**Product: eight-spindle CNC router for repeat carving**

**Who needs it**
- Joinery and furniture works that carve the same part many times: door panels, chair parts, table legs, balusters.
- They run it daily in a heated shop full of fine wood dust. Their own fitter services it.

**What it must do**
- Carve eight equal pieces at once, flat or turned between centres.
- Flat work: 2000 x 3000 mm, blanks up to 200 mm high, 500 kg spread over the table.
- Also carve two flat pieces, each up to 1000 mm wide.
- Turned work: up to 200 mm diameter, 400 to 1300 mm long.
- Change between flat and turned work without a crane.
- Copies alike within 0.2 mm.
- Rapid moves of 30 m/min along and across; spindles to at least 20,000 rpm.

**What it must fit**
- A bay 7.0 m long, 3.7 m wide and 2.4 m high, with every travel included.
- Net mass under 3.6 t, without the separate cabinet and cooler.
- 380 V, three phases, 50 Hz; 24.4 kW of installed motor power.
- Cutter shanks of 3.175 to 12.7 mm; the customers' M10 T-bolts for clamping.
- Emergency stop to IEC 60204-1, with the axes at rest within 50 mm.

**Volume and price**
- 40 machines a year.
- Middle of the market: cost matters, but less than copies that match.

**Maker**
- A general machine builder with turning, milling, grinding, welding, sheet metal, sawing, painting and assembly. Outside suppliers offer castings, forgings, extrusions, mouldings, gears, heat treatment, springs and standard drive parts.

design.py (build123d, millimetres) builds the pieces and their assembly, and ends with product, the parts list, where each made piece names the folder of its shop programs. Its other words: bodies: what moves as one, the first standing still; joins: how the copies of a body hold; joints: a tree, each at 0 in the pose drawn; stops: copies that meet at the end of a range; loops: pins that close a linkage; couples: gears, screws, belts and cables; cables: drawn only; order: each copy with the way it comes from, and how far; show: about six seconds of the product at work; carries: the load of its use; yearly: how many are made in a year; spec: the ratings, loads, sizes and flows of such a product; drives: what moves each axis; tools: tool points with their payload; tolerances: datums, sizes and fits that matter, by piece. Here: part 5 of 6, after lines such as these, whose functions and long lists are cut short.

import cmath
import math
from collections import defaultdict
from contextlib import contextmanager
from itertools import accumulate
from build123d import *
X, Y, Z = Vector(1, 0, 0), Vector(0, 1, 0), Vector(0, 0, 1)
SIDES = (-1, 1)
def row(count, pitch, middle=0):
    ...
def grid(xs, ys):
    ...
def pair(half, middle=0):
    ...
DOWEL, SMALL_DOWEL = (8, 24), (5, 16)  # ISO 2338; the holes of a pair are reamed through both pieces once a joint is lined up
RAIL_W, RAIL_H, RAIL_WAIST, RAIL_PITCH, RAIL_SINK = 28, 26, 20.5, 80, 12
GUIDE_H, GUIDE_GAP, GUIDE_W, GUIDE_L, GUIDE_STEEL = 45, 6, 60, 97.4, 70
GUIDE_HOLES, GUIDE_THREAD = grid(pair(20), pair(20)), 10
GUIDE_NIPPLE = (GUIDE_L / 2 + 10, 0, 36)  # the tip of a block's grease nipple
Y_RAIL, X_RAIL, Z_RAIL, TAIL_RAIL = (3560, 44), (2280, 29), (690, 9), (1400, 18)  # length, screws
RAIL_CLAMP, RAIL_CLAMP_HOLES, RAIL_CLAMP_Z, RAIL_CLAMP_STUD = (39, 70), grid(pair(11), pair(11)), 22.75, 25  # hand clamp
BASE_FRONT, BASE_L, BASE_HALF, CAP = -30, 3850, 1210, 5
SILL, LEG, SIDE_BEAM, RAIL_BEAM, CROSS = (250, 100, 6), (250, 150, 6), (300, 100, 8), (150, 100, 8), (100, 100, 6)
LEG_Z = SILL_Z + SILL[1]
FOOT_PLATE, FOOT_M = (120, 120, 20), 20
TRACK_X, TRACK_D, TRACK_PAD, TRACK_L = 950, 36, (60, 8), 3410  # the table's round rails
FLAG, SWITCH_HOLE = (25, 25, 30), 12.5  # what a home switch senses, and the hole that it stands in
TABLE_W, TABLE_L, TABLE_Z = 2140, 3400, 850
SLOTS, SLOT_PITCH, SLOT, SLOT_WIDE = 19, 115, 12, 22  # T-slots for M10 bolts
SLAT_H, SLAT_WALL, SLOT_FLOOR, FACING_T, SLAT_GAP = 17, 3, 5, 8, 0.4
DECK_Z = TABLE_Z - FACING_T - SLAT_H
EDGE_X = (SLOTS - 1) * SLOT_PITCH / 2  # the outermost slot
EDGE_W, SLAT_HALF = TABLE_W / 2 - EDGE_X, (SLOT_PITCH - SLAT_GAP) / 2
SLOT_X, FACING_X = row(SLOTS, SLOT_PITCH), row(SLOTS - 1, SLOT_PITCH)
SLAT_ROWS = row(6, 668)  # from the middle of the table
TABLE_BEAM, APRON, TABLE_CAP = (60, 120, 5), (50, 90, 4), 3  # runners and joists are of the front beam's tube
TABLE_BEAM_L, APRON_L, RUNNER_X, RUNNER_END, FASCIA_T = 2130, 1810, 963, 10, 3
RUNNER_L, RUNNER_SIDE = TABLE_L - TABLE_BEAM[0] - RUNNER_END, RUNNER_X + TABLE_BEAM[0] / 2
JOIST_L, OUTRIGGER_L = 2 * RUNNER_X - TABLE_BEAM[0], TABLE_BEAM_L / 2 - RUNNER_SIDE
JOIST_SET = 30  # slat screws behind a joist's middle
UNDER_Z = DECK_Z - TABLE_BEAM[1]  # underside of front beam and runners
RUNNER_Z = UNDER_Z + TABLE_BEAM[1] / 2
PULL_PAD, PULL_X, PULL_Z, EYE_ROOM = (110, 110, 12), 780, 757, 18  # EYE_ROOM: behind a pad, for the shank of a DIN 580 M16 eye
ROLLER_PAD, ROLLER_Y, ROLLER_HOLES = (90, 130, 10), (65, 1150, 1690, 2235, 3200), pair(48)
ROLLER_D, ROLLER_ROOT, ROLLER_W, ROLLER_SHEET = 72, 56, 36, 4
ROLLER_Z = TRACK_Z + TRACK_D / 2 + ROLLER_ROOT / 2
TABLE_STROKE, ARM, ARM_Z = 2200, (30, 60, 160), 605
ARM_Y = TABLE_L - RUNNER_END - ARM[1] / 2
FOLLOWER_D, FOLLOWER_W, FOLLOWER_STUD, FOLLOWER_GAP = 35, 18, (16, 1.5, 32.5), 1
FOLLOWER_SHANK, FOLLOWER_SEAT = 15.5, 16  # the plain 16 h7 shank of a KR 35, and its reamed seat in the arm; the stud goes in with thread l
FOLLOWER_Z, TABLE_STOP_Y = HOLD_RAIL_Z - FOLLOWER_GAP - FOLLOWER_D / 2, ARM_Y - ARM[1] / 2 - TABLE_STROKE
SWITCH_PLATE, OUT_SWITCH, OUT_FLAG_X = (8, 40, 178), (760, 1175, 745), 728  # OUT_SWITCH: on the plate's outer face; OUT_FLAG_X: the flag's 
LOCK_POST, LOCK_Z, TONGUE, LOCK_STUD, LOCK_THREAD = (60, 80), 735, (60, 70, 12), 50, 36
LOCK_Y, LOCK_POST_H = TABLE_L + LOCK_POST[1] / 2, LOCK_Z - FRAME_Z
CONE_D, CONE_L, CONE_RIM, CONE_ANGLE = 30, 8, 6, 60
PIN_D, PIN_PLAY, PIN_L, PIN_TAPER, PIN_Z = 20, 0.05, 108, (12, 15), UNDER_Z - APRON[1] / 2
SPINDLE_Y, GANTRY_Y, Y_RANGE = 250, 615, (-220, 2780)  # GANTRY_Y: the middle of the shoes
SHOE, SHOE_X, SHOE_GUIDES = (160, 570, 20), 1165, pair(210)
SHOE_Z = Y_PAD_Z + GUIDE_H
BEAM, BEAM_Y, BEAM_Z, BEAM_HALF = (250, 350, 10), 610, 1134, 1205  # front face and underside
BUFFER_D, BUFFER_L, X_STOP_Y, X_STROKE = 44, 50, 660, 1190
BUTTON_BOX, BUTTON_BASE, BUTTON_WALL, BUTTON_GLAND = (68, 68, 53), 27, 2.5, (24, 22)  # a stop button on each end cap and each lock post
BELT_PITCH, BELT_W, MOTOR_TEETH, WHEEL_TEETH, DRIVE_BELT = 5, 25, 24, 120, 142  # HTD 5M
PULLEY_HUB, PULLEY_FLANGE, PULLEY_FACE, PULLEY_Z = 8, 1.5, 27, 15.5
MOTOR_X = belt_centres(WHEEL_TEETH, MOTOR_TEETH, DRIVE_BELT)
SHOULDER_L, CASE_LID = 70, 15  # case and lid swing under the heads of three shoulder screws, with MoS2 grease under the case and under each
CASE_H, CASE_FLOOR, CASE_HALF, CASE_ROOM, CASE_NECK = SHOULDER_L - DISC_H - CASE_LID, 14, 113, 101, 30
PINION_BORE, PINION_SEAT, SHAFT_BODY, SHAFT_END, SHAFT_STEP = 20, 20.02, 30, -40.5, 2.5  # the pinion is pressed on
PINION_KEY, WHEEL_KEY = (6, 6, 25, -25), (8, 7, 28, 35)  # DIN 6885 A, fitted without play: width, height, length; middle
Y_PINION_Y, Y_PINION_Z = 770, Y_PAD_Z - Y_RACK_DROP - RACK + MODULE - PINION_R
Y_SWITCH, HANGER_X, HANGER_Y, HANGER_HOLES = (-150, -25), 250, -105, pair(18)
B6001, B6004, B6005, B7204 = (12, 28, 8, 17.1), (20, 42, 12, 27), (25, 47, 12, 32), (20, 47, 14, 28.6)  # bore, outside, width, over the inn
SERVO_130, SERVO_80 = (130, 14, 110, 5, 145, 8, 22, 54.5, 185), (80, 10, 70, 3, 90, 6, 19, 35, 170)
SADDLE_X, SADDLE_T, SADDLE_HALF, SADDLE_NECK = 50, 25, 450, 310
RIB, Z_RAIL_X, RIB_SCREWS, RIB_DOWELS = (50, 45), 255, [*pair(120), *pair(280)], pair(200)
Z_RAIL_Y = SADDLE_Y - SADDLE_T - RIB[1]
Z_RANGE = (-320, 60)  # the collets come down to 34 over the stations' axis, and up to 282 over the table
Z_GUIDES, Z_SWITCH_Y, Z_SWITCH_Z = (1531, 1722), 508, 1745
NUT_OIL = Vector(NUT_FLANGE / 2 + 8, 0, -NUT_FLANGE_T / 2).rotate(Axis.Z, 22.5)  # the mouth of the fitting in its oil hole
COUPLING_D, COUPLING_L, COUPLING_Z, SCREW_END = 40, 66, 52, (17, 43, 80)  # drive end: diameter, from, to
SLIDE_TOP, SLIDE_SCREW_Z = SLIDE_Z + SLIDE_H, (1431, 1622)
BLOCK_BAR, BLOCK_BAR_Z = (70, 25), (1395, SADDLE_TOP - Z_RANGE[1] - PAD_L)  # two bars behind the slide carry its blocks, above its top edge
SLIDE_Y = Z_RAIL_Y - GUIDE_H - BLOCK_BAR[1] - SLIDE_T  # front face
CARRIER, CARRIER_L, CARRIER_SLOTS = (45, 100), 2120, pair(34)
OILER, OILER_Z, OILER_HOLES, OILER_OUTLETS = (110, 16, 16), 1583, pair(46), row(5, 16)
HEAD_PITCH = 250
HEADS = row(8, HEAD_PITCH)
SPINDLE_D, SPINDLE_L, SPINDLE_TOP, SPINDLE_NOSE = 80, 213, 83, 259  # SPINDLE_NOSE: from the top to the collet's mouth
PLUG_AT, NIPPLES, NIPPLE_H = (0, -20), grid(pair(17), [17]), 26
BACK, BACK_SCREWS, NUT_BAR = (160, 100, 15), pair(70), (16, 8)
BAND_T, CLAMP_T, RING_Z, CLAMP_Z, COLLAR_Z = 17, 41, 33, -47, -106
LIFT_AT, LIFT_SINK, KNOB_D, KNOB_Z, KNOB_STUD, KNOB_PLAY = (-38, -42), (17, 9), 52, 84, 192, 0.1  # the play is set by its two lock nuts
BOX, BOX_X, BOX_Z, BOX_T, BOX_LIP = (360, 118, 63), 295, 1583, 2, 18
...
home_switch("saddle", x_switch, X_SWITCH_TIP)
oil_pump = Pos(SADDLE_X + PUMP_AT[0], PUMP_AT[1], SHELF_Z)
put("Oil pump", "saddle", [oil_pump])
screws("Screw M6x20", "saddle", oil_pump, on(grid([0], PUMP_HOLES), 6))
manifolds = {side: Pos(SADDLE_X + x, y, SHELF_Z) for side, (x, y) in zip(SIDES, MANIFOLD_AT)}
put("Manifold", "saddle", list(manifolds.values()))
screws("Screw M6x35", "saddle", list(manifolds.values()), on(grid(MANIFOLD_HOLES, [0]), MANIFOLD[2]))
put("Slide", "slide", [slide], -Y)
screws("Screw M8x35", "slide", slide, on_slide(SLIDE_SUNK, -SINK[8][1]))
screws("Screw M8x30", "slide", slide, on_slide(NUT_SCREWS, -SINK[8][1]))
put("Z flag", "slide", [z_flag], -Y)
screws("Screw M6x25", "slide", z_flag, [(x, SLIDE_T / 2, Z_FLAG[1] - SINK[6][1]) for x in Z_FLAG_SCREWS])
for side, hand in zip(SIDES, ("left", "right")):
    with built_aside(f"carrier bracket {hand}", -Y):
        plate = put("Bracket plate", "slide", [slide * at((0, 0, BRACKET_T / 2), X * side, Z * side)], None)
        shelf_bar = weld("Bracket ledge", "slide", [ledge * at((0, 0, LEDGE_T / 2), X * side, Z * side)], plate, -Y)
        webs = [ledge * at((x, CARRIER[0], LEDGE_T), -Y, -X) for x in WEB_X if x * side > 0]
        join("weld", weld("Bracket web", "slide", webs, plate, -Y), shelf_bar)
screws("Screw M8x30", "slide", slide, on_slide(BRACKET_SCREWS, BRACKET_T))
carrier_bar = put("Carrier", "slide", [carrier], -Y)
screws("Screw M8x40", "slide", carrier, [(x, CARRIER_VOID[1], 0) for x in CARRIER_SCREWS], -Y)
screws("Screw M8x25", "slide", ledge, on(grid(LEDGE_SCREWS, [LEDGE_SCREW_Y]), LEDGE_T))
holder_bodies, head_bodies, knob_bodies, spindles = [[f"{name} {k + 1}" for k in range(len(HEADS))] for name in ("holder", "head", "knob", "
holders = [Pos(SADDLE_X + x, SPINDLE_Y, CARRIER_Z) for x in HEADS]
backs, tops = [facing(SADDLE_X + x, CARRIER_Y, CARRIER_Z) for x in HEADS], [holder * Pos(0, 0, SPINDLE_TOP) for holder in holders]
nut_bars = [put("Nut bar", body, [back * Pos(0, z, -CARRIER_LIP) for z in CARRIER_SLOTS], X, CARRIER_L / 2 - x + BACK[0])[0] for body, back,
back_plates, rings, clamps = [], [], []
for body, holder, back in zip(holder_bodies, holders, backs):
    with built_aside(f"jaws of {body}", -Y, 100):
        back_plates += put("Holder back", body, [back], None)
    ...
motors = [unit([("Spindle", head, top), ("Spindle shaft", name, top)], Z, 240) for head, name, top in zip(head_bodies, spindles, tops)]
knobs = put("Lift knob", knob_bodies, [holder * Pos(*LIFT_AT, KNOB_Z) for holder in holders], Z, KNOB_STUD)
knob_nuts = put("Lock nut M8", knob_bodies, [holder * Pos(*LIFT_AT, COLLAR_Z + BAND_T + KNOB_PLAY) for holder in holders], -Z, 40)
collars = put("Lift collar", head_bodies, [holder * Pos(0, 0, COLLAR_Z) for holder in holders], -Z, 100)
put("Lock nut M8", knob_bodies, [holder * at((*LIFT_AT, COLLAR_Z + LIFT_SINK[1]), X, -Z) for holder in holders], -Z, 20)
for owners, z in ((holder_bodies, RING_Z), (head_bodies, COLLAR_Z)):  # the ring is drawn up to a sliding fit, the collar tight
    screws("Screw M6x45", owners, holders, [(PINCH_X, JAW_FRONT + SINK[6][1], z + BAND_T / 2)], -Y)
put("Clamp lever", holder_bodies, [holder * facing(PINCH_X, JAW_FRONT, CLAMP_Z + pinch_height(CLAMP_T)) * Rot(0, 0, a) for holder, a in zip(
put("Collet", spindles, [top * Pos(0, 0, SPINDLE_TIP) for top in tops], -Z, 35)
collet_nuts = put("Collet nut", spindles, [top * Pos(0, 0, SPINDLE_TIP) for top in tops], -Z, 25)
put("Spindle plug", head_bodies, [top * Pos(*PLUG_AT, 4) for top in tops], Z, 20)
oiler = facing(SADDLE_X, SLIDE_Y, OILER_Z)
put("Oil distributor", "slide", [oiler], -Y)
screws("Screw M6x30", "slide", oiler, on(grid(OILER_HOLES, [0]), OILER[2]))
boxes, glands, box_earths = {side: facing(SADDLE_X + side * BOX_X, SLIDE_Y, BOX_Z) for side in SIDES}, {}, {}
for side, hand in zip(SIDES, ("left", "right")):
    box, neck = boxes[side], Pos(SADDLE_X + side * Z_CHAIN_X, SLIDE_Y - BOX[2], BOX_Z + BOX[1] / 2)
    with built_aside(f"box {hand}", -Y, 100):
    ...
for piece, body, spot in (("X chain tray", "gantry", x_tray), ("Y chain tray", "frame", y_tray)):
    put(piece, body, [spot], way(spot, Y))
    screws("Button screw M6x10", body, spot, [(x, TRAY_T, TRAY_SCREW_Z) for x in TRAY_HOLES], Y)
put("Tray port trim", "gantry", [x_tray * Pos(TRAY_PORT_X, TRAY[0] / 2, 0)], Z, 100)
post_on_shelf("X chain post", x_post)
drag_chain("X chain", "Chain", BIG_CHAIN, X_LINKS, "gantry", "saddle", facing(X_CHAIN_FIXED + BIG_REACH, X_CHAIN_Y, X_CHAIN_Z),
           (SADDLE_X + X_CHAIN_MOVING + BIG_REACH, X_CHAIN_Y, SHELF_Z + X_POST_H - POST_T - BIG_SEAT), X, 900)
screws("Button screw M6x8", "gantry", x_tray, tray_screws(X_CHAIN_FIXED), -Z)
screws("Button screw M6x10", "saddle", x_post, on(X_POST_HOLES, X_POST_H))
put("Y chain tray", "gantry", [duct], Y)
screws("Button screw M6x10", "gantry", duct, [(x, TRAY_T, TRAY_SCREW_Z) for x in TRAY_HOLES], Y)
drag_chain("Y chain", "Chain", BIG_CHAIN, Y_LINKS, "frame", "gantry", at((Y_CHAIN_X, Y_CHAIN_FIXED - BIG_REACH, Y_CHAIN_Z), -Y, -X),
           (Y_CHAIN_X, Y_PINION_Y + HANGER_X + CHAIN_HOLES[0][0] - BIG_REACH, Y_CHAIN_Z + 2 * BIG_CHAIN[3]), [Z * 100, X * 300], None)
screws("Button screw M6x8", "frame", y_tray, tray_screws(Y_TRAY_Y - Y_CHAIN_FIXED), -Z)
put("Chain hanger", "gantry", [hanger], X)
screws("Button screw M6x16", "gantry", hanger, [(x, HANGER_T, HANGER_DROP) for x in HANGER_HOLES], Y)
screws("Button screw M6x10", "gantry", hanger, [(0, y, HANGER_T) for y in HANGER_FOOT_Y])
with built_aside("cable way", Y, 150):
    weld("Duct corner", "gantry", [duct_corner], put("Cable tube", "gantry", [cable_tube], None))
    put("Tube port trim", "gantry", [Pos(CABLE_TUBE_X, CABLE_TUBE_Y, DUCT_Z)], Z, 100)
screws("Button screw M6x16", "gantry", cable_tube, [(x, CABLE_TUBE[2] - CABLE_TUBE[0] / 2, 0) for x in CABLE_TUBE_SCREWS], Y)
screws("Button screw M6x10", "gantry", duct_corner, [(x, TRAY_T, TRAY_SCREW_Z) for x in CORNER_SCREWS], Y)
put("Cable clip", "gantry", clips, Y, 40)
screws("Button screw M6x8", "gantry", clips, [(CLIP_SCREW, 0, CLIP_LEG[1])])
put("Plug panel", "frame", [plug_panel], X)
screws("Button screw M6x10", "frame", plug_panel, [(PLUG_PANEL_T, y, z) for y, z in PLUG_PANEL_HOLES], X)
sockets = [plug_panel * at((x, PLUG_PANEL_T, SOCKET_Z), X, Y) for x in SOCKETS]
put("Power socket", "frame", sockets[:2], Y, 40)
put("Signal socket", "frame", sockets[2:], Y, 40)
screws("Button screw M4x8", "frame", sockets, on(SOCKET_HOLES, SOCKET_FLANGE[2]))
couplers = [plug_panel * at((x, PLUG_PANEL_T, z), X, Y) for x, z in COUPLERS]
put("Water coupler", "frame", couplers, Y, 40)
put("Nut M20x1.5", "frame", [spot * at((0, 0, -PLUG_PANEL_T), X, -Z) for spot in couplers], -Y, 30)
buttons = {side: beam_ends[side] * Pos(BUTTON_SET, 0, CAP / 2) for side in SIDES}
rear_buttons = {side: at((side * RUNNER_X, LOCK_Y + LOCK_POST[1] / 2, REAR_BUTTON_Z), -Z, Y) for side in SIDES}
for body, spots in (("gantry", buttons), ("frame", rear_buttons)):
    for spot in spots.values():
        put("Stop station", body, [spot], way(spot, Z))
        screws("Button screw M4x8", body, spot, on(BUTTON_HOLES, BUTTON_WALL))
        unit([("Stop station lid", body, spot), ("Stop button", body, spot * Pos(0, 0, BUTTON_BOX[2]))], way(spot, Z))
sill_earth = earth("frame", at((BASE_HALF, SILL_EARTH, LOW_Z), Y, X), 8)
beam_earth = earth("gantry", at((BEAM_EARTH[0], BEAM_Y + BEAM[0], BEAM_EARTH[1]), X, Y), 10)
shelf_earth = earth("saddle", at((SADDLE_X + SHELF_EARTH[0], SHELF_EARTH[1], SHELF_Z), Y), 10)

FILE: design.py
# Table: built aside, lifted in from the front, set down at home and locked on its posts.
with built_aside("deck", [Z * 70, Y * (-TABLE_L - 200)]):
    front = put("Table beam", "table", [Pos(0, TABLE_BEAM[0] / 2, UNDER_Z + TABLE_BEAM[1] / 2)], None)
    apron = weld("Apron", "table", [Pos(0, APRON[0] / 2, UNDER_Z - APRON[1] / 2)], front, -Z)
    weld("Locating pin", "table", [at((0, 0, PIN_Z), X, Y)], apron, Y)
    runners = weld("Runner", "table", [lengthwise(x, RUNNER_Z, TABLE_BEAM[0] + RUNNER_L / 2) for x in pair(RUNNER_X)], front, Y)
    runner_ends = weld("Runner end", "table", [at((x, TABLE_L - RUNNER_END, RUNNER_Z), X, Y) for x in pair(RUNNER_X)], runners, Y)
    tongues = weld("Lock tongue", "table", [Pos(x, LOCK_Y, LOCK_Z) for x in pair(RUNNER_X)], runner_ends, Y)
    joist_rows, joist_z = [TABLE_L / 2 + y - JOIST_SET for y in SLAT_ROWS[1:]], DECK_Z - TABLE_BEAM[0] / 2
    joists = weld("Joist", "table", [Pos(0, y, joist_z) for y in joist_rows], runners[:1])
    join("weld", joists, runners[1:])
    weld("Home flag", "table", [at((OUT_FLAG_X, OUT_SWITCH[1] + TABLE_STROKE, joist_z - (TABLE_BEAM[0] + FLAG[2]) / 2), Z, -X)], joists[-1:], -Z)
    fascia = join("weld", weld("Fascia", "table", [facing(0, 0, UNDER_Z)], front, -Y), apron)
    weld("Pull pad", "table", [facing(x, -FASCIA_T, PULL_Z) for x in pair(PULL_X)], fascia, -Y)
    arms = []
    for side, runner in zip(SIDES, runners):
        end = side * TABLE_BEAM_L / 2
        caps = [at((end, TABLE_BEAM[0] / 2, UNDER_Z + TABLE_BEAM[1] / 2), Y, X * side)] + [at((end, y, joist_z), Z, X * side) for y in joist_rows]
        outriggers = weld("Outrigger", "table", [at((end - side * OUTRIGGER_L / 2, y, joist_z), X * side) for y in joist_rows], [runner], X * side)
        weld("Joist cap", "table", caps, front + outriggers, X * side)
        weld("Apron cap", "table", [at((side * APRON_L / 2, APRON[0] / 2, UNDER_Z - APRON[1] / 2), Y, X * side)], apron, X * side)
        weld("Roller pad", "table", [at((side * RUNNER_X, y, UNDER_Z - ROLLER_PAD[2]), X * side) for y in ROLLER_Y], [runner], -Z)
        arms += weld("Follower arm", "table", [at((side * (RUNNER_SIDE + ARM[0] / 2), ARM_Y, ARM_Z), X * side)], [runner], X * side)
        follower = at((side * (RUNNER_SIDE + ARM[0]), ARM_Y, FOLLOWER_Z), Y, X * side)
        unit([("Follower stud", "table", follower), ("Follower ring", "table", follower * Pos(0, 0, 1))], X * side, 40)
    rollers = [Pos(x, y, ROLLER_Z) for x, y in grid(pair(TRACK_X), ROLLER_Y)]
    for roller in rollers:
        unit([("Roller fork", "table", roller), ("Roller", "table", roller)], -Z)
    screws("Screw M8x12", "table", rollers, [(0, y, ROLLER_H - ROLLER_SHEET) for y in ROLLER_HOLES], -Z)
    slats = [put("Slat", "table", [lengthwise(x, DECK_Z, TABLE_L / 2)])[0] for x in SLOT_X[1:-1]]
    rims = [at((side * EDGE_X, TABLE_L / 2, DECK_Z), Y * -side) for side in SIDES]
    edge_slats = put("Edge slat", "table", rims)
    screws("Flush screw M5x12", "table", WORLD, [(x, TABLE_L / 2 + y, DECK_Z + SLOT_FLOOR) for x, y in grid(SLOT_X, SLAT_ROWS)])
    facings = put("Facing", "table", [lengthwise(x, DECK_Z + SLAT_H, TABLE_L / 2) for x in FACING_X])
    for under in (edge_slats[:1] + slats, slats + edge_slats[1:]):
        join("glue", facings, under)  # elastic polyurethane glue
    join("glue", put("Edge facing", "table", [rim * Pos(0, (EDGE_W + SLOT / 2) / 2, SLAT_H) for rim in rims]), edge_slats)
locks, lock_cones = {name: Pos(x, LOCK_Y, LOCK_Z + TONGUE[2]) for name, x in zip(("lock left", "lock right"), pair(RUNNER_X))}, []
for name, spot in locks.items():
    with built_aside(name, Z, 60):
        put("Lock knob", name, [spot * Pos(0, 0, CONE_RIM)], None)
        lock_cones += put("Lock cone", name, [spot], -Z, LOCK_STUD)


# ---- Cables, hoses and oil lines ----------------------------------------------------------------------------------------------
# The cabinet and the water cooler stand apart; every line ends at the plug panel on the right sill.
# Rails, all from the cabinet (380 V, three phases, 50 Hz, 30 kVA; main switch, and a breaker or fuse for each rail, there):
#   0-380 V, 0-400 Hz: two 11 kW inverters, 20 A each            socket 1, with the earth of the machine
#   0-220 V: five servo drivers; 6 A, 12 A peak; Z 3 A, 9 A peak  socket 2
#   24 V, 5 A: Z brake 0.5 A, home and table-out switches, stop circuit   socket 3 (the brake: socket 2)
#   5 V, 0.2 A from each driver to its encoder                    socket 3
# Spindles 1-4, 5-8   inverter 1, 2; an overload relay each   feed 13 x 1 mm2, shielded; Y, X, Z chain; strip in the box; 4 x 1 mm2 in the conduit
# Y motors, both      drivers Y1, Y2      power 4 x 1.5 mm2 and encoder 3 pairs, both shielded; Y chain, the left pair on through the duct
# X motor             driver X            power and encoder; Y chain, duct, X chain
# Z motor and brake   driver Z, and its brake output through a relay   power with two brake cores, and encoder; Y chain, duct, X chain
# Rotary motor        driver A            power and encoder; straight from the panel
# Home switches       inputs Y1, Y2, X, Z, A of the motion card        3 x 0.34 mm2 each; A's straight from the panel
# Table-out switch    an input of its own on the motion card           3 x 0.34 mm2; straight from the panel
# Stop buttons, four  both channels of the safety relay, in series with the cabinet's   4 x 0.5 mm2 each; the rear pair straight from the panel
#                     Stop category 1 (IEC 60204-1): drivers and inverters brake into their resistors, which halts the gantry in 0.12 s and 35 mm;
#                     timed contacts then drop the drivers' contactor and the Z brake after 0.5 s, and the inverters' after 6 s
# Earth               4 mm2 from socket 1 to sill, beam and shelf, and from each strip to its box and the slide, each on a screw of its own;
#                     motors and spindles by a core of their cable
# Water, 2 bar        a feed and a return hose to each manifold on the shelf, and from there an unbroken hose to each nipple of a spindle;
#                     a flow switch at the cooler halts the program. There are no fans.
FEED, WATER, POWER, ENCODER, SIGNAL, OIL = [(13, "black rubber"), (12, "#e8703a plastic"), (9, "black rubber"), (7, "grey plastic"), (5, "black plastic"), (4, "#8d8d85 plastic")]
CONDUIT, LEAD, HOSE, EARTH = (24, "black plastic"), (8, "black rubber"), (8, "#f07f3c plastic"), (4.2, "#9fb832 plastic")
cables = []


def cable(kind, *points):
    cables.append({"d": kind[0], "finish": kind[1], "through": [[body, tuple(Vector(p)), tuple(Vector(ahead).normalized())] for body, p, ahead in points]})


def along(body, *points):
    """Points, each with its direction, on one body."""
    return [(body, p, ahead) for p, ahead in points]


def lane(gates, up, across):
    """One line of a bundle; a gate is a body and a frame with x ahead."""
    return [(body, (frame * Pos(0, up, across)).position, way(frame, X)) for body, frame in gates]


def chain_gates(name):
    chain = chains[name]
    half, reach = chain["size"][2] / 2, chain["size"][1] / 2 + CHAIN_END[0]
    links = [(link, spot * Pos(half, 0, 0)) for link, spot in zip(chain["links"], chain["spots"])]
    return [*[(chain["fixed"], chain["frame"] * Pos(-s, 0, 0)) for s in (reach, half)], *links, *[(chain["moving"], chain["spots"][-1] * Pos(s, 0, 0)) for s in (half, reach)]]


def plugs(face, servo=SERVO_130):
    return [((face * Pos(plug)).position, way(face, -X)) for plug in servo_plugs(servo)]


def switch_tail(frame, tip):
    return (frame * Pos(0, 0, SWITCH_L - tip)).position, way(frame, -Z)


def from_socket(k, x, z):
    return "frame", (sockets[k] * Pos(x, -z, -20)).position, -Y


def button_gland(spot):
    return (spot * Pos(BUTTON_BOX[0] / 2 + BUTTON_GLAND[1], 0, BUTTON_BASE / 2)).position


DUCT_MID, UP_X, DROP_X, TUBE_BEND, CORNER_BEND = DUCT_Z + TRAY[1] / 2, 400, 290, 64, 105  # the bundle's way up the tube, along the beam and down the saddle
UP_R = (X_CHAIN_Z - DUCT_MID) / 2
y_gates, x_gates = [(body, frame * Rot(180, 0, 0)) for body, frame in chain_gates("Y chain")], chain_gates("X chain")
y_gates.insert(0, ("frame", y_gates[0][1] * Pos(-200, 0, 0)))
riser = [("gantry", at((CABLE_TUBE_X, CABLE_TUBE_Y - ahead, z), heading, X)) for ahead, z, heading in
         ((0, CABLE_TUBE_Z - 20, Z), (0, CABLE_TUBE_Z + 200, Z), (0, DUCT_MID - TUBE_BEND, Z), (TUBE_BEND, DUCT_MID, -Y))]
duct_gates = [("gantry", at((CABLE_TUBE_X, X_CHAIN_Y + CORNER_BEND, DUCT_MID), -Y, X)), *[("gantry", at((x, X_CHAIN_Y, DUCT_MID), -X, -Y)) for x in (CABLE_TUBE_X - CORNER_BEND, UP_X)]]
up_gates = [("gantry", at((UP_X - UP_R, X_CHAIN_Y, DUCT_MID + UP_R), Z, -Y)), ("gantry", at((UP_X, X_CHAIN_Y, X_CHAIN_Z), X, -Y))]
drop = [("saddle", at((DROP_X, X_CHAIN_Y, x_gates[-1][1].position.Z - 125), -Z, -Y))]
to_duct = y_gates + riser + duct_gates
to_saddle = to_duct + up_gates + x_gates
HEAVY, MIDDLE, LIGHT = -14, 1, 13  # the three layers in a chain
heavy_lanes, signal_lanes = row(6, 14.4), row(6, 12)

# Right Y motor, home switch and stop button
for kind, (plug, into), across, k in zip((POWER, ENCODER), plugs(drives["Y right"]["face"]), (-37, 8), (1, 2)):
    cable(kind, from_socket(k, 6, -30), *lane(y_gates, MIDDLE, across), *along("gantry", (plug + Vector(0, 130, -130), Z), (plug, into)))
tail, into = switch_tail(y_switches[1], Y_SWITCH_TIP)
cable(SIGNAL, from_socket(2, 6, 0), *lane(y_gates, LIGHT, signal_lanes[0]), *along("gantry", ((CABLE_TUBE_X - 20, CABLE_TUBE_Y - 25, 410), Z),
      ((CABLE_TUBE_X + 30, Y_PINION_Y + HANGER_X, 480), -Y), ((CABLE_TUBE_X + 35, tail.Y + 80, 490), -Y), (tail - into * 50 - Z * 50, Z), (tail, into)))
cable(SIGNAL, from_socket(2, 6, 10), *lane(y_gates + riser, LIGHT, signal_lanes[5]), ("gantry", button_gland(buttons[1]), -Y))

# The left ones: on through the duct, and through the clips on beam and column
duct_end, CLIP_Y = [("gantry", at((-TRAY_L / 2 + 150, X_CHAIN_Y, DUCT_MID), -X, -Y))], BEAM_Y + BEAM[0] + CLIP_H
clip_gates = [("gantry", at((x, CLIP_Y, z), heading, -Y)) for x, z, heading in
              ((BEAM_CLIP[0] + CLIP_W, DUCT_MID, -X), (*BEAM_CLIP, -X), (COLUMN_CLIP[0], DUCT_MID - 120, -Z), (COLUMN_CLIP[0], COLUMN_CLIP[1] - CLIP_W / 2, -Z))]
for kind, (plug, into), across, k, in_clip in zip((POWER, ENCODER), plugs(drives["Y left"]["face"]), (-26, 17), (1, 2), ((4.5, -2), (-4, -3.5))):
    cable(kind, from_socket(k, -6, -30), *lane(to_duct + duct_end, MIDDLE, across), *lane(clip_gates, *in_clip),
          *along("gantry", ((-SHOE_X - 100 + in_clip[0], CLIP_Y + 90, 810 - in_clip[0]), (-1, 1, 0)), (plug + Vector(0, 130, 80), (-0.3, 0, -1)), (plug, into)))
tail, into = switch_tail(y_switches[-1], Y_SWITCH_TIP)
cable(SIGNAL, from_socket(2, -6, 0), *lane(to_duct + duct_end, LIGHT, signal_lanes[1]), *lane(clip_gates, 1, 6),
      *along("gantry", ((-SHOE_X - 90, CLIP_Y, 820), -X), ((tail.X - 50, tail.Y + 80, 790), (0, -1, -0.5)), (tail - into * 50 + Z * 50, -Z), (tail, into)))
gland = button_gland(buttons[-1])
cable(SIGNAL, from_socket(2, -6, 10), *lane(to_duct + duct_end, LIGHT, signal_lanes[4]), *lane(clip_gates[:2], -5, 4),
      *along("gantry", (gland + Vector(45, 45, 0), -X), (gland, -Y)))

# X and Z motors and their home switches
for kind, (plug, into), across, k in zip((POWER, ENCODER), plugs(drives["X"]["face"]), (-15, 26), (1, 2)):
    cable(kind, from_socket(k, -6, -15), *lane(to_saddle + drop, MIDDLE, across),
          *along("saddle", ((DROP_X - 110, X_CHAIN_Y - across, plug.Z), -X), ((plug.X, X_CHAIN_Y, plug.Z), -X), (plug + Vector(-70, 70), -Y), (plug, into)))
for kind, (plug, into), across, k in zip((POWER, ENCODER), plugs(z_motor_face, SERVO_80), (-4, 35), (1, 2)):
    cable(kind, from_socket(k, 6, -15), *lane(to_saddle, MIDDLE, across), *along("saddle", (plug + Vector(90, 260, -50), (-1, -2, 0.7)), (plug, into)))
tail, into = switch_tail(x_switch, X_SWITCH_TIP)
cable(SIGNAL, from_socket(2, -6, 20), *lane(to_saddle + drop, LIGHT, signal_lanes[2]),
      *along("saddle", ((DROP_X - 110, X_CHAIN_Y, 1710), -X), ((tail.X + 40, X_CHAIN_Y - 20, 1700), -X), (tail + Vector(-50, 90, 100), -Y), (tail, into)))
tail, into = switch_tail(z_switch, Z_SWITCH_TIP)
cable(SIGNAL, from_socket(2, 6, 20), *lane(to_saddle + drop, LIGHT, signal_lanes[3]),
      *along("saddle", ((DROP_X - 110, X_CHAIN_Y - 10, 1720), -X), ((tail.X, X_CHAIN_Y - 30, 1720), -X), (tail + Vector(-110, 270, -15), -Y), (tail + Vector(-70, 60, 0), -Y), (tail, into)))

# Earth wires
cable(EARTH, from_socket(0, -8, 35), sill_earth)
cable(EARTH, from_socket(0, 0, 35), *lane(y_gates + riser, LIGHT, 40), beam_earth)
cable(EARTH, from_socket(0, 8, 35), *lane(to_saddle + drop, LIGHT, -40), ("saddle", shelf_earth[1] + Vector(10, 80, 90), -Z), shelf_earth)
for side, box in boxes.items():
    cable(EARTH, *along("slide", ((box * Pos(side * (19 - STRIP[0] / 2), STRIP_Y + STRIP[1] / 2, 20)).position, Z),
                        ((box * Pos(side * (BOX_EARTH[0] + 19), 20, 14)).position, X * -side)), box_earths[side])

# Rotary motor
for kind, (plug, into), k, dy in zip((POWER, ENCODER), plugs(rotary_motor_face), (1, 2), (0, -20)):
    start = from_socket(k, 0, 32)
    cable(kind, start, *along("frame", ((BASE_HALF, PLUG_PANEL_Y - 130 + dy, 215), -X), ((BASE_HALF - SILL[0], PLUG_PANEL_Y - 90 + dy, 200), (-2, 1, 0)),
                              ((plug.X + 150, plug.Y - 100, 280), (-1, 1.5, 0.7)), (plug + Vector(0, 80, -80), Z), (plug, into)))

# Home switch of the stations, and the rear stop buttons
tail, into = switch_tail(a_switch, A_SWITCH_TIP)
over_sill = [[((BASE_HALF, PLUG_PANEL_Y - 110, z), -X), ((BASE_HALF - SILL[0], PLUG_PANEL_Y - 110, z), -X)] for z in (228, 234, 240)]
cable(SIGNAL, from_socket(2, 0, 20), *along("frame", *over_sill[2], (tail - Z * 280, Z), (tail, into)))
for side, over, rear in zip(SIDES, over_sill, (cross_rows[2] - CROSS[0] / 2 - 4, None)):
    gland = button_gland(rear_buttons[side])
    across = [((x, rear, LEG_Z - 15), -X) for x in (600, -600)] if rear else []
    cable(SIGNAL, from_socket(2, 0, 5 + 5 * side), *along("frame", *over, ((BASE_HALF - SILL[0] - 120, PLUG_PANEL_Y + 60, 200), Y), *across,
          (gland + Vector(-90 * side, 0, -130), Z), (gland + Vector(-40 * side, 0, -45), X * side), (gland, Z)))

# Switch that shows the table fully out: along the right sill, and up in front of the second upper cross tube
tail, into = switch_tail(out_switch, OUT_SWITCH_TIP)
x, y = BASE_HALF - SILL[0] - 80, OUT_SWITCH[1] - 65
cable(SIGNAL, from_socket(2, 8, 29), *along("frame", ((BASE_HALF, PLUG_PANEL_Y - 170, 215), -X), ((BASE_HALF - SILL[0], PLUG_PANEL_Y - 170, 215), -X),
      ((x, PLUG_PANEL_Y - 260, 205), -Y), ((x, y + 100, 205), -Y), ((x, y, 305), Z), ((x, y, tail.Z - 95), Z), (tail, into)))

# Feed of each bank up to its box, and water up to its manifold
FEED_Z, HOSE_Z, BACK_LANE, HOSE_LANE, hose_lanes = 1625, 1650, 8, -7, row(8, 8.6)  # where they pass the posts' ports, and their layers in a Z chain
z_gates = {side: chain_gates(f"Z chain {hand}") for side, hand in zip(SIDES, ("left", "right"))}
for side, box in boxes.items():
    first, x = 3 * (side < 0), SADDLE_X + side * Z_CHAIN_X
    if side > 0:
        over = [((DROP_X - 10, X_POST_Y - POST[1], FEED_Z + 60), (0, -1, -0.8)), ((x, Z_POST_Y + 70, FEED_Z), -Y)]
    else:
        over = [((DROP_X - 90, Z_POST_Y + 190, FEED_Z + 60), (-1, -1.6, -0.8)), ((SADDLE_X, Z_POST_Y + 55, FEED_Z), -X), ((x + 45, Z_POST_Y + 55, FEED_Z), -X)]
    port = box * Pos(side * (Z_CHAIN_X - BOX_X), 0, 0)
    cable(FEED, from_socket(0, 0, 15 * side), *lane(to_saddle + drop, HEAVY, heavy_lanes[first + 1]), *along("saddle", *over, ((x, Z_POST_Y + 10, FEED_Z), -Y)),
          ("saddle", (x, Z_POST_Y - Z_SEAT - BACK_LANE, FEED_Z + 41), Z),
          *lane(z_gates[side][:-2], BACK_LANE, 0), *along("slide", *[((port * Pos(0, y, 21)).position, -Z) for y in (BOX[1] / 2, STRIP_Y + STRIP[1] / 2)]))
    for k, y in enumerate(GALLERIES[::-1]):
        inlet, across = (manifolds[side] * Pos(WATER_INLET, y, MANIFOLD[2] + INLET_FITTING[1])).position, heavy_lanes[first + 2 * k]
        if side > 0:
            over = [((DROP_X - 20 + 28 * k, X_POST_Y - 20, 1720 + 20 * k), (0, -1, -0.8))]
        else:
            over = [((u, X_CHAIN_Y - across, 1680), -X) for u in (DROP_X - 130, inlet.X + 110)]
        cable(WATER, ("frame", (couplers[first // 3 * 2 + k] * Pos(0, 0, -25)).position, -Y), *lane(to_saddle + drop, HEAVY, across), *along("saddle", *over, (inlet, -Z)))

# A conduit from a gland to each spindle, with the spindle's lead and its two hoses inside; x from the ball screw
# The outer two bow backward, so that they reach a holder at the carrier's end with its head right down
CONDUITS = [
    [(-643, 420, 1557), (-729, 440, 1500), (-819, 400, 1469), (-857, 300, 1446)],
    [(-423, 290, 1445), (-495, 235, 1491), (-567, 190, 1557), (-610, 135, 1545), (-611, 190, 1462)],
    [(-367, 345, 1428), (-462, 340, 1463), (-522, 290, 1452), (-495, 220, 1402), (-440, 205, 1400)],
    [(-243, 290, 1402), (-258, 215, 1372), (-220, 165, 1372), (-175, 170, 1392)],
    [(130, 310, 1426), (53, 260, 1440), (20, 195, 1452), (62, 170, 1430)],
    [(382, 345, 1429), (480, 340, 1467), (536, 290, 1448), (500, 220, 1402), (440, 205, 1400)],
    [(453, 300, 1440), (525, 260, 1490), (588, 225, 1558), (668, 200, 1535), (655, 220, 1440)],
    [(754, 380, 1589), (830, 285, 1547), (874, 255, 1490), (881, 242, 1445)],
]
outlets = [(side, k) for side in SIDES for k in range(4)[::side]]
for course, top, head, (side, k) in zip(CONDUITS, tops, head_bodies, outlets):
    gland, box, plug = glands[side][k], boxes[side], (top * Pos(*PLUG_AT, PLUG_H + 4)).position
    knots = [(gland * Pos(0, 0, GLAND_L)).position, *[Vector(p) + X * SADDLE_X for p in course], plug + Z * 45]
    ways = [way(gland, Z), *[((b - a).normalized() + (c - b).normalized()).normalized() for a, b, c in zip(knots, knots[1:], knots[2:])]]
    owners = ["slide"] * (len(knots) - 3) + [head] * 2
    cable(CONDUIT, *zip(owners, knots, ways))
    frames = [at(gland.position - ways[0] * 9, ways[0], -Y)]
    for knot, ahead in zip(knots, ways):
        flat = way(frames[-1], Z)
        frames.append(at(knot, ahead, flat - ahead * flat.dot(ahead)))
    gates = list(zip(["slide"] + owners, frames))
    if k < 3:
        terminal, shifts = ((box * Pos(side * GLAND_X[k], STRIP_Y - STRIP[1] / 2, 22)).position, -Z), [(0, -4.8), (-4.3, 2.6), (4.3, 2.6)]
    else:
        terminal, shifts = ((box * Pos(side * (STRIP[0] / 2 - 13), STRIP_Y, 20)).position, X * side), [(4.8 * side, 0), (-2.6 * side, -4.3), (-2.6 * side, 4.3)]
    cable(LEAD, ("slide", *terminal), *lane(gates, *shifts[0]), (head, plug, -Z))
    for n, (y, shift, nipple) in enumerate(zip(GALLERIES, shifts[1:], NIPPLES)):
        outlet = (manifolds[side] * Pos(WATER_OUTLETS[::side][k], y, MANIFOLD[2] + OUTLET_FITTING[1])).position
        across = hose_lanes[::side][2 * k + n]
        x = SADDLE_X + side * Z_CHAIN_X + across
        cable(HOSE, *along("saddle", (outlet, Z), ((x, Z_POST_Y + 50, HOSE_Z), -Y)), *lane(z_gates[side], HOSE_LANE, across),
              *lane(gates, *shift), (head, (top * Pos(*nipple, NIPPLE_H)).position, -Z))

# Oil: from the pump through the right Z chain to the distributor, and from there over the slide's top edge to the Z blocks and the ball nut
NIPPLE_Y, BAR_SIDE, nut_out = Z_RAIL_Y - GUIDE_NIPPLE[2], Z_RAIL_X - BLOCK_BAR[0] / 2, Vector(NUT_OIL.X, NUT_OIL.Y).normalized()

oil_outlets, nut_oil = [(oiler * Pos(x, 33, OILER[2] / 2)).position for x in OILER_OUTLETS], (nut_face * Pos(NUT_OIL)).position
cable(OIL, *along("slide", (oil_outlets[2], Z), ((SADDLE_X, SLIDE_Y - 8, SLIDE_TOP - 10), Z), ((SADDLE_X + 10, SLIDE_Y + 15, SLIDE_TOP + 13), (1, 1, 0)),
                  (nut_oil + Vector(50, 20, 28), -Z), *[(nut_oil + nut_out * s, -nut_out) for s in (26, 0)]))
for side in SIDES:
    for k, (guide_z, up) in enumerate(zip(Z_GUIDES[::-1], (1, -1))):
        high, x, nipple_z = SLIDE_TOP + 16 + 8 * up, SADDLE_X + side * (BAR_SIDE - 16 + 4 * up), guide_z - up * GUIDE_NIPPLE[0]
        cable(OIL, *along("slide", (oil_outlets[2 + side * (1 + k)], Z), ((SADDLE_X + side * 120, SLIDE_Y - 4, high - 3), (side, 0, 0.15)),
                          ((x - side * 18, SLIDE_Y - 4, high), X * side), ((x, SLIDE_Y + 14, high), Y), ((x, NIPPLE_Y, high - 35), -Z),
                          ((SADDLE_X + side * (Z_RAIL_X - 23), NIPPLE_Y, nipple_z - up * 23), X * side), ((SADDLE_X + side * Z_RAIL_X, NIPPLE_Y, nipple_z), Z * up)))
x, inlet = SADDLE_X + Z_CHAIN_X - 35, (oiler * Pos(OILER[0] / 2, 0, OILER[2] / 2)).position
cable(OIL, *along("saddle", ((oil_pump * Pos(-40, 0, 90)).position, -X), ((x + 30, Z_POST_Y + 80, FEED_Z - 15), (-1, -0.5, 0)), ((x, Z_POST_Y + 10, FEED_Z), -Y)),
      *lane(z_gates[1][:-2], BACK_LANE, -35),
      *along("slide", ((x, SLIDE_Y - 8, SLIDE_TOP + 30), (0, 1, -0.6)), ((x - 30, SLIDE_Y + 10, SLIDE_TOP + 14), -X), ((SADDLE_X + 160, SLIDE_Y - 8, SLIDE_TOP - 4), (-1, -0.1, -0.3)),
             ((SADDLE_X + 100, SLIDE_Y - 8, OILER_Z + 45), (-1, 0, -1.6)), (inlet, -X)))

# ---- Pieces, joints and drives ------------------------------------------------------------------------------------------------
STEEL, ALLOY, GREY, RED = "mild steel S235", "aluminium 6061-T6", "#c2bead paint", "#a5393c paint"


def made(names, material, finish):
    return {name: {"folder": name.lower().replace(" ", "_"), "material": material, "finish": finish} for name in names.split(", ")}


def bought(name, material, finish, grams, *threads, **more):
    return {"bought": name, "material": material, "finish": finish, "grams": grams, **({"threads": list(threads)} if threads else {}), **more}


def male(d, pitch, start, end):
    return {"male": True, "d": d, "pitch": pitch, "from": start, "to": end}


def female(d, pitch, start, end):
    return {**male(d, pitch, start, end), "male": False}


def axial(thread, d, pitch, z0, z1):
    return thread(d, pitch, (0, 0, z0), (0, 0, z1))


def pulley(teeth, bore, hub, grams):
    thread = female(6, 1, *[(0, d / 2, PULLEY_HUB / 2) for d in (bore, hub)])
    return bought(f"timing pulley HTD 5M, {teeth} teeth, 25 mm belt, one flange, bore {bore}, keyway", "aluminium 6061", "aluminium", grams, thread)


def chain_pieces(kind, name, chain, grams):
    ends = {f"{kind} {end} end": [female(6, 1, mouth, mouth + Y * (CHAIN_END[1] + 1)) for mouth in chain_threads(chain, end == "fixed")] for end in ("fixed", "moving")}
    return {piece: bought(name, "PA6-GF30", "black plastic", grams, *threads) for piece, threads in {f"{kind} link": [], **ends}.items()}


GUIDEWAY = "profile rail and carriage 30, standard, 38.7 kN"
HAND_CLAMP = "hand clamp for profile rail 30, holds 2000 N"
RACK_SET = "helical rack and pinion set, module 1.5, racks 20 x 20, pinion of 30 teeth, hardened and ground"
BIG_SERVO = "AC servo motor 130 flange, 1.5 kW, 220 V 6 A, 6 N m, 2500 rpm, 17-bit encoder"
SMALL_SERVO = "AC servo motor 80 flange, 750 W, 220 V 3 A, 2.39 N m, 3000 rpm, 17-bit encoder, 24 V spring brake 4 N m"
SPINDLE = "water-cooled spindle motor 80 x 213, 2.2 kW, 380 V 5 A, 400 Hz, 24000 rpm, ER20"
BALL_SCREW = "ball screw and nut 25 x 5, thread 620 long, 16.9 kN"
REDUCER = "worm reducer size 030, 30:1, 20 N m, slip clutch set to 40 N m, low backlash, worm shaft 12, hollow wheel 14"
ROLLER = "U-groove track roller 72 for 36 round rail, two 6204 ball bearings, axle 20, in fork, 1000 kg"
CENTRE, STOP_STATION = "live centre 60 degrees, shank 16", "emergency stop in a box 68 x 68 x 53 with gland, 40 mm head, twist release, 2 NC, 24 V"
FOLLOWER = "stud cam follower KR 35, M16 x 1.5, needle rollers, 9.7 kN"
SCREW_STANDARDS = {"Screw": "ISO4762", "Button screw": "ISO7380", "Flush screw": "ISO10642", "Set screw": "ISO4026"}

pieces = {
    **made("Sill left, Sill right, Leg, Side beam, Rail beam, Lower cross tube, Upper cross tube, Post, Bearer, Sill cap, "
           "Side cap, Foot plate, Batten, Y rail pad left, Y rail pad right, Track pad, Hold down rail, Stop pad, Lock post, "
           "Locating fork, Switch plate, Home flag, Tail rail pad, Riser, High stop", STEEL, GREY),
    **made("Table beam, Joist, Outrigger, Apron, Runner, Joist cap, Apron cap, Runner end, Lock tongue, Follower arm, Fascia, "
           "Roller pad", STEEL, GREY),
    **made("Beam, Beam cap, Beam seat, X rail pad, X rack pad, Shoe, Column sole, Column side, Column front, Column back, "
           "Column head, Column gusset, Drive plate", STEEL, GREY),
    **made("Bracket plate, Bracket ledge, Bracket web, Headstock beam, Tailstock beam, Chain hanger, Cable tube, Plug panel", STEEL, GREY),
    **made("Low stop, Z chain post left, Z chain post right, X chain post, Post foot", STEEL, RED),
    **made("Junction box left, Junction box right, Box lid, Box neck", "steel DC01", RED),
    **made("X chain tray, Y chain tray, Duct corner, Belt guard, Shaft guard, Line guard", "steel DC01", GREY),
    **made("Infill panel", "steel DC01", "#4b4b45 paint"),
    **made("Pull pad, Locating pin", STEEL, "#77746c steel"),
    **made("Track, Track nose", "structural steel S355", "#3a3836 steel"),
    **made("Spring lug, Nut bar, Tail cap, Lock cone, Z flag", STEEL, "blackened steel"),
    **made("Pinion shaft, Work shaft, Jack shaft, Line shaft, Quill, Feed screw", "steel C45", "bright steel"),
    **made("Mesh spring", "spring steel", "blackened steel"),
    **made("Headstock, Tailstock", "cast iron", "#2e2e30 paint"),
    **made("Saddle, Shelf, Z rib, Top plate, Motor seat, Slide, Block bar", ALLOY, GREY),
    **made("Drive case, Drive lid, Motor plate, Nut block, Foot block, Holder back, Guide ring, Clamp block, Lift collar", ALLOY, "aluminium"),
    **made("Jack block, Bearing plate, Rotary motor plate", ALLOY, "aluminium"),
    **made("Carrier", "aluminium 6063-T6", "aluminium"),
    **made("Slat, Edge slat", "aluminium 6063-T6", "black paint"),
    **made("Facing, Edge facing", "PVC", "#625d53 plastic"),
    **{name: {"bought": f"{SCREW_STANDARDS[kind]} {size}", "finish": "blackened steel"}
       for name in places for kind, _, size in [name.rpartition(" ")] if kind in SCREW_STANDARDS},
    **{f"{axis} rail": bought(GUIDEWAY, "bearing steel", "ground steel", round(4.47 * rail[0])) for axis, rail in (("Y", Y_RAIL), ("X", X_RAIL), ("Z", Z_RAIL), ("Tail", TAIL_RAIL))},
    "Guide block": bought(GUIDEWAY, "bearing steel", "ground steel", 880, *[female(8, 1.25, (x, y, GUIDE_H), (x, y, GUIDE_H - GUIDE_THREAD)) for x, y in GUIDE_HOLES]),
    "Rail clamp": bought(HAND_CLAMP, "steel", "nickel", 600, *[female(6, 1, (x, y, GUIDE_H), (x, y, GUIDE_H - GUIDE_THREAD)) for x, y in RAIL_CLAMP_HOLES],
                         female(8, 1.25, *[(0, y / 2, RAIL_CLAMP_Z) for y in (RAIL_W, RAIL_CLAMP[1])])),
    "Rail clamp lever": bought(HAND_CLAMP, "zinc die casting", "black powder coat", 90, axial(male, 8, 1.25, 0, -RAIL_CLAMP_STUD)),
    "Rack": bought(RACK_SET, "steel C45", "blackened steel", 1900),
    "Short rack": bought(RACK_SET, "steel C45", "blackened steel", 1135),
    "Pinion": bought(RACK_SET, "16MnCr5", "blackened steel", 380),
    "Motor pulley": pulley(MOTOR_TEETH, SERVO_130[6], 36, 70),
    "Drive pulley": pulley(WHEEL_TEETH, SHAFT_BODY, 50, 2200),
    "Line pulley": pulley(ROTARY_TEETH, JACK_D, 36, 350),
    "Drive belt": bought("timing belt HTD 5M, 25 wide, endless, 710 long, 142 teeth", "rubber", "black rubber", 60, flexible=True),
    "Rotary belt": bought("timing belt HTD 5M, 25 wide, endless, 480 long, 96 teeth", "rubber", "black rubber", 41, flexible=True),
    "Servo 130": bought(BIG_SERVO, "aluminium", "black paint", 5600),
    "Servo 130 rotor": bought(BIG_SERVO, "steel", "bright steel", 2000),
    "Servo 80": bought(SMALL_SERVO, "aluminium", "black paint", 2900),
    "Servo 80 rotor": bought(SMALL_SERVO, "steel", "bright steel", 800),
    "Ball screw": bought(BALL_SCREW, "bearing steel", "bright steel", 2400, axial(male, B7204[0], 1, 2 * B7204[2] - 1, SCREW_END[1])),
    "Ball nut": bought(BALL_SCREW, "bearing steel", "grey steel", 368),
    "Coupling": bought("clamp jaw coupling 40 x 66, bores 17 and 19, backlash-free, 17 N m", "aluminium", "aluminium", 160),
    "Buffer": bought("polyurethane buffer 44 x 50, M10 stud", "polyurethane", "#e6d878 plastic", 100, axial(male, 10, 1.5, 0, -18)),
    "Z buffer": bought("rubber buffer 20 x 25, M6 stud", "rubber", "black rubber", 15, axial(male, 6, 1, 0, -14)),
    "Levelling foot": bought("machine levelling foot M20, base 120, 2000 kg", "steel", "zinc steel", 1500, axial(male, FOOT_M, 2.5, 36, 110)),
    "Roller fork": bought(ROLLER, "steel", "blackened steel", 490),
    "Roller": bought(ROLLER, "steel", "blackened steel", 715),
    "Follower stud": bought(FOLLOWER, "bearing steel", "bright steel", 110, axial(male, *FOLLOWER_STUD[:2], -FOLLOWER_SHANK, -FOLLOWER_STUD[2])),
    "Follower ring": bought(FOLLOWER, "bearing steel", "bright steel", 60),
    "Lock knob": bought("star knob 63, M12x50 stud, DIN 6336", "bakelite", "black plastic", 115, axial(male, 12, 1.75, 0, -LOCK_STUD)),
    "Clamp lever": bought("adjustable clamping lever M6 x 50, lever 63 mm", "zinc die casting", "black powder coat", 80, axial(male, 6, 1, 0, -50)),
    "Quill lever": bought("adjustable clamping lever M6 x 20, brass tip, lever 45 mm", "zinc die casting", "black powder coat", 45, axial(male, 6, 1, 0, -20)),
    "Spindle": bought(SPINDLE, "stainless steel 304", "polished stainless steel", 4400, male(16, 1, (*PLUG_AT, 0), (*PLUG_AT, 12))),
    "Spindle shaft": bought(SPINDLE, "steel", "blackened steel", 1250, axial(male, SPINDLE_SHAFT, 1, SPINDLE_TIP, SPINDLE_TIP + 16)),
    "Collet": bought("collet ER20, 6 mm, DIN 6499", "spring steel", "bright steel", 40),
    "Collet nut": bought("collet nut ER20 slim, M24 x 1", "steel", "blackened steel", 30, axial(female, SPINDLE_SHAFT, 1, 0, COLLET_NUT[1] - 6)),
    "Spindle plug": bought("circular plug 16 mm, 4 contacts, 500 V 10 A, keyed", "zinc", "chrome", 28, axial(female, 16, 1, 0, 8)),
    "Lift knob": bought("knurled knob 52, M8 stud 192 long", "bakelite", "black plastic", 95, axial(male, 8, 1.25, 0, -KNOB_STUD)),
    "Reducer case": bought(REDUCER, "aluminium", "#56708c paint", 800),
    "Worm wheel": bought(REDUCER, "bronze", "bronze", 280),
    "Worm": bought(REDUCER, "steel", "bright steel", 230),
    "End worm": bought(REDUCER, "steel", "bright steel", 210),
    "Line coupling": bought("clamp bellows coupling 40 x 44, bores 12, backlash-free, 10 N m", "aluminium", "aluminium", 85),
    "Reducer cap": bought("sealing cap 26 x 2.5, rubber on a steel core, ribbed rim", "rubber", "black rubber", 4),
    "Chuck": bought("four-jaw scroll chuck 80, M33 x 3.5", "steel", "ground steel", 1700, axial(female, NOSE_M, NOSE_PITCH, 7, 28), female(6, 1, *[(0, d / 2, CHUCK_SCREW_Z) for d in (NOSE_M, CHUCK_HUB[0])])),
    "Live centre": bought(CENTRE, "steel", "blackened steel", 230),
    "Centre point": bought(CENTRE, "bearing steel", "ground steel", 18),
    "Handwheel": bought("spoked handwheel 80 with handle, bore 12, DIN 950", "aluminium", "chrome", 140, female(6, 1, *[(d / 2, 0, HANDWHEEL_SET) for d in (FEED_JOURNAL[0], HANDWHEEL_HUB[0])])),
    **chain_pieces("Chain", "drag chain 62 x 90, pitch 89, R100, end brackets with strain-relief combs and brass threads", BIG_CHAIN, 165),
    **chain_pieces("Z chain", "drag chain 32 x 90, pitch 45, R75, end brackets with strain-relief combs and brass threads", Z_CHAIN, 60),
    "Conduit gland": bought("conduit gland M32 x 1.5 for 25 mm conduit", "PA6", "black plastic", 22, axial(male, GLAND_M, 1.5, 0, -9)),
    "Terminal strip": bought("sealed terminal strip IP67, 17 poles, 4 mm2, 450 V, 32 A", "PA6", "white plastic", 170),
    "Manifold": bought("water manifold, two galleries, each with push-in fittings for 1 hose of 12 and 4 of 8, 10 bar", "aluminium", "aluminium", 560),
    "Cable clip": bought("rubber-lined P-clip 20 x 15, DIN 3016", "steel", "zinc steel", 16),
    "Oil distributor": bought("metering oil distributor, 5 outlets for 4 mm tube", "brass", "nickel", 240),
    "Oil pump": bought("hand oil pump 0.5 l, 4 mm tube", "plastic", "#d8c070 plastic", 900),
    "Home switch": bought("inductive proximity switch M12 x 1, 4 mm, 24 V PNP", "brass", "nickel", 40, axial(male, 12, 1, 1, SWITCH_L - 8)),
    "Stop station": bought(STOP_STATION, "ABS", "grey plastic", 80),
    "Stop station lid": bought(STOP_STATION, "ABS", "yellow plastic", 40),
    "Stop button": bought(STOP_STATION, "PA6", "red plastic", 28),
    "Power socket": bought("heavy-duty panel socket 16 B, coded, 32 contacts and earth, 500 V 16 A, sealed back with cord grips", "aluminium", "grey paint", 260),
    "Signal socket": bought("heavy-duty panel socket 16 B, coded, 72 contacts and earth, 250 V 10 A, sealed back with cord grips", "aluminium", "grey paint", 260),
    "Ring terminal": bought("insulated earth ring lug M6 for 4 to 6 mm2, crimped", "copper, tinned", "tin", 2.1),
    "Serrated washer M6": bought("serrated lock washer DIN 6798 A 6.4", "spring steel", "zinc steel", 0.4),
    **{f"{port} port trim": bought("rubber edge trim, U section for sheet of 2 to 3, cut to length", "rubber", "black rubber", grams) for port, grams in (("Box", 5), ("Post", 10), ("Tray", 13), ("Tube", 8))},
    "Water coupler": bought("bulkhead water coupler M20 x 1.5, 12 mm hose", "brass", "brass", 90, axial(male, COUPLER_M, 1.5, 0, -12)),
    "Shoulder screw 12x70": bought("shoulder screw ISO 7379 12 x 70, M10", "steel", "blackened steel", 85, axial(male, 10, 1.5, -SHOULDER_L, -SHOULDER_L - 16)),
    **{f"Key {w}x{h}x{long}": bought(f"parallel key DIN6885 A {w} x {h} x {long}", "steel C45", "bright steel", round(w * h * long / 135, 1))
       for w, h, long, *_ in (WHEEL_KEY, PINION_KEY, WORK_KEY)},
    "Disc spring": bought("disc spring DIN 2093 B 25 x 12.2 x 0.9, free height 1.6", "spring steel", "blackened steel", 2.6),
    "Pivot bush": bought("wrapped PTFE-lined bush 12 x 14 x 15, ISO 3547", "steel", "bronze", 4.6),
    "Bearing shim": bought("precision shim ring 25 x 32 x 0.2", "steel", "bright steel", 0.5),
    "End washer": bought("countersunk shaft end washer 6.4 x 28 x 4", "steel", "blackened steel", 17),
    "Spring washer": bought("thick washer DIN 6340 8.4 x 23 x 4", "steel", "blackened steel", 11),
    "Nut M20": bought("hexagon nut ISO 4032 M20", "steel", "zinc steel", 64, axial(female, FOOT_M, 2.5, 0, 18)),
    "Nut M12x1": bought("hex lock nut M12x1", "brass", "nickel", 4, axial(female, 12, 1, 0, 4)),
    "Nut M20x1.5": bought("hex lock nut M20x1.5", "brass", "nickel", 5, axial(female, COUPLER_M, 1.5, 0, 3)),
    "Nut M32": bought("hex lock nut M32x1.5", "PA6", "black plastic", 3, axial(female, GLAND_M, 1.5, 0, 4)),
    "Shaft nut M20": bought("self-locking bearing nut GUK M20 x 1, nylon insert", "steel", "zinc steel", 27, axial(female, 20, 1, 0, 9.6)),
    "Shaft nut M25": bought("self-locking bearing nut GUK M25 x 1.5, nylon insert", "steel", "zinc steel", 38, axial(female, 25, 1.5, 0, 10.5)),
    "Lock nut M8": {"bought": "ISO7040 M8", "finish": "blackened steel"},
    "Clinch nut M4": {"bought": "CLINCH M4"},
    "Circlip": bought("bore circlip DIN 472 47 x 1.75, groove 49.5 x 1.85", "spring steel", "blackened steel", 6.5),
    **{f"Washer M{m}": {"bought": f"ISO7089 M{m}"} for m in (6, 8)},
    **{f"Dowel {d}x{long}": {"bought": f"ISO2338 {d}x{long}"} for d, long in (DOWEL, SMALL_DOWEL)},
    **{f"Bearing {size} {ring} ring": {"bought": f"BEARING {size}"} for size in (6001, 6004, 6005) for ring in ("outer", "inner")},
    "Bearing 7204 outer ring": bought("angular contact ball bearing 7204 B-2RS, sealed, greased for life, 20 x 47 x 14", "bearing steel", "bright steel", 75),
    "Bearing 7204 inner ring": bought("angular contact ball bearing 7204 B-2RS, sealed, greased for life, 20 x 47 x 14", "bearing steel", "bright steel", 35),
}
pieces["Quill"]["threads"] = [axial(female, FEED_M, 1.75, QUILL_OUT - QUILL_L, QUILL_OUT - QUILL_L + QUILL_NUT)]
pieces["Clamp block"]["threads"] = [female(8, 1.25, (*LIFT_AT, 0), (*LIFT_AT, CLAMP_T / 2))]
pieces["Feed screw"]["threads"] = [axial(male, FEED_M, 1.75, FEED_COLLAR[1] + 4, FEED_COLLAR[1] + FEED_L)]


def joint(name, kind, carrier, frame, axis, **more):
    return {"name": name, "type": kind, "on": carrier, "moves": name, "at": frame.position, "axis": axis, **more}


X_RANGE = (-X_STROKE / 2 - SADDLE_X, X_STROKE / 2 - SADDLE_X)
QUILL_RANGE = [QUILL_LOCK - end + side * 3 for end, side in zip(QUILL_SLOT[:1:-1], (1, -1))]  # until the slot's ends meet the M6 key screw
LIFT_RANGE = (RING_Z + BAND_T - KNOB_Z, CLAMP_Z - COLLAR_Z - BAND_T - KNOB_PLAY - LOCK_NUT_H)
SHIFT, OFF_END = HEAD_PITCH - BACK[0], (CARRIER_L + BACK[0]) / 2 - HEADS[-1]  # a holder slides up to its neighbour, or off the carrier's end
SHIFTS = [(-OFF_END if x == HEADS[0] else -SHIFT, OFF_END if x == HEADS[-1] else SHIFT) for x in HEADS]
UNLOCKED = {name: 6 * 360 for name in locks}  # the cones stand clear of the tongues
joints = [
    joint("gantry", "slide", "frame", Pos(0, GANTRY_Y, SHOE_Z), Y, range=Y_RANGE),
    joint("saddle", "slide", "gantry", saddle, X, range=X_RANGE),
    joint("slide", "slide", "saddle", nut_face, Z, range=Z_RANGE),
    joint("Z screw", "hinge", "saddle", seat_foot, Z),
    *[joint(f"{name} pinion", "hinge", d["on"], d["frame"], way(d["frame"], Z)) for name, d in drives.items()],
    *[joint(f"{name} motor", "hinge", d["on"], d["frame"] * Pos(MOTOR_X, 0, CASE_H), way(d["frame"], Z)) for name, d in drives.items()],
    *[joint(name, "slide", "slide", back, X, range=shift, holds_by=[bar, carrier_bar[0]], **({} if shift == (-SHIFT, SHIFT) else {"comes_out": True}))
      for name, back, shift, bar in zip(holder_bodies, backs, SHIFTS, nut_bars)],
    *[joint(name, "slide", holder, top, Z, range=LIFT_RANGE, holds_by=[clamp, motor[0]]) for name, holder, top, clamp, motor in zip(head_bodies, holder_bodies, tops, clamps, motors)],
    *[joint(name, "hinge", head, holder * Pos(*LIFT_AT, COLLAR_Z + BAND_T), Z) for name, head, holder in zip(knob_bodies, head_bodies, holders)],
    *[joint(name, "hinge", head, top * Pos(0, 0, -SPINDLE_L / 2), -Z) for name, head, top in zip(spindles, head_bodies, tops)],
    *[joint(name, "hinge", "frame", head, Y) for name, head in zip(stations, heads)],
    joint("line shaft", "hinge", "frame", line, X),
    joint("rotary motor", "hinge", "frame", rotary_motor_face, X),
    joint("tailstocks", "slide", "frame", tail_beam, Y, range=(0, TAIL_STROKE), holds_by=[rail_levers[0], "Tail rail-1"]),
    *[joint(name, "slide", "tailstocks", tail, Y, range=QUILL_RANGE, holds_by=[lever, quill]) for name, tail, lever, quill in zip(quill_bodies, tails, quill_levers, quills)],
    *[joint(name, "hinge", "tailstocks", feed, Y) for name, feed in zip(wheel_bodies, feeds)],
    *[joint(name, "hinge", quill, tail * Pos(0, 0, QUILL_OUT), Y) for name, quill, tail in zip(centre_bodies, quill_bodies, tails)],
    *[joint(name, "screw", "frame", spot, Z, pitch=1.75, range=(0, 19 * 360), comes_out=True) for name, spot in locks.items()],
    joint("table", "slide", "frame", rollers[0], -Y, range=(0, TABLE_STROKE), after=UNLOCKED, lifts_off=True, holds_by=[lock_cones[0], tongues[0]]),
]
loops = []
for chain in chains.values():
    most, across = math.degrees(2 * math.asin(chain["size"][2] / 2 / chain["size"][4])) + 0.5, way(chain["frame"], Z)
    for link, before, spot, bend in zip(chain["links"], [chain["fixed"]] + chain["links"], chain["spots"], chain["bends"]):
        joints.append(joint(link, "hinge", before, spot, across, range=(-bend - (before != chain["fixed"]), most - bend), limp=True))
    loops.append({"between": [chain["moving"], chain["links"][-1]], "at": chain["spots"][-1].position, "axis": across})
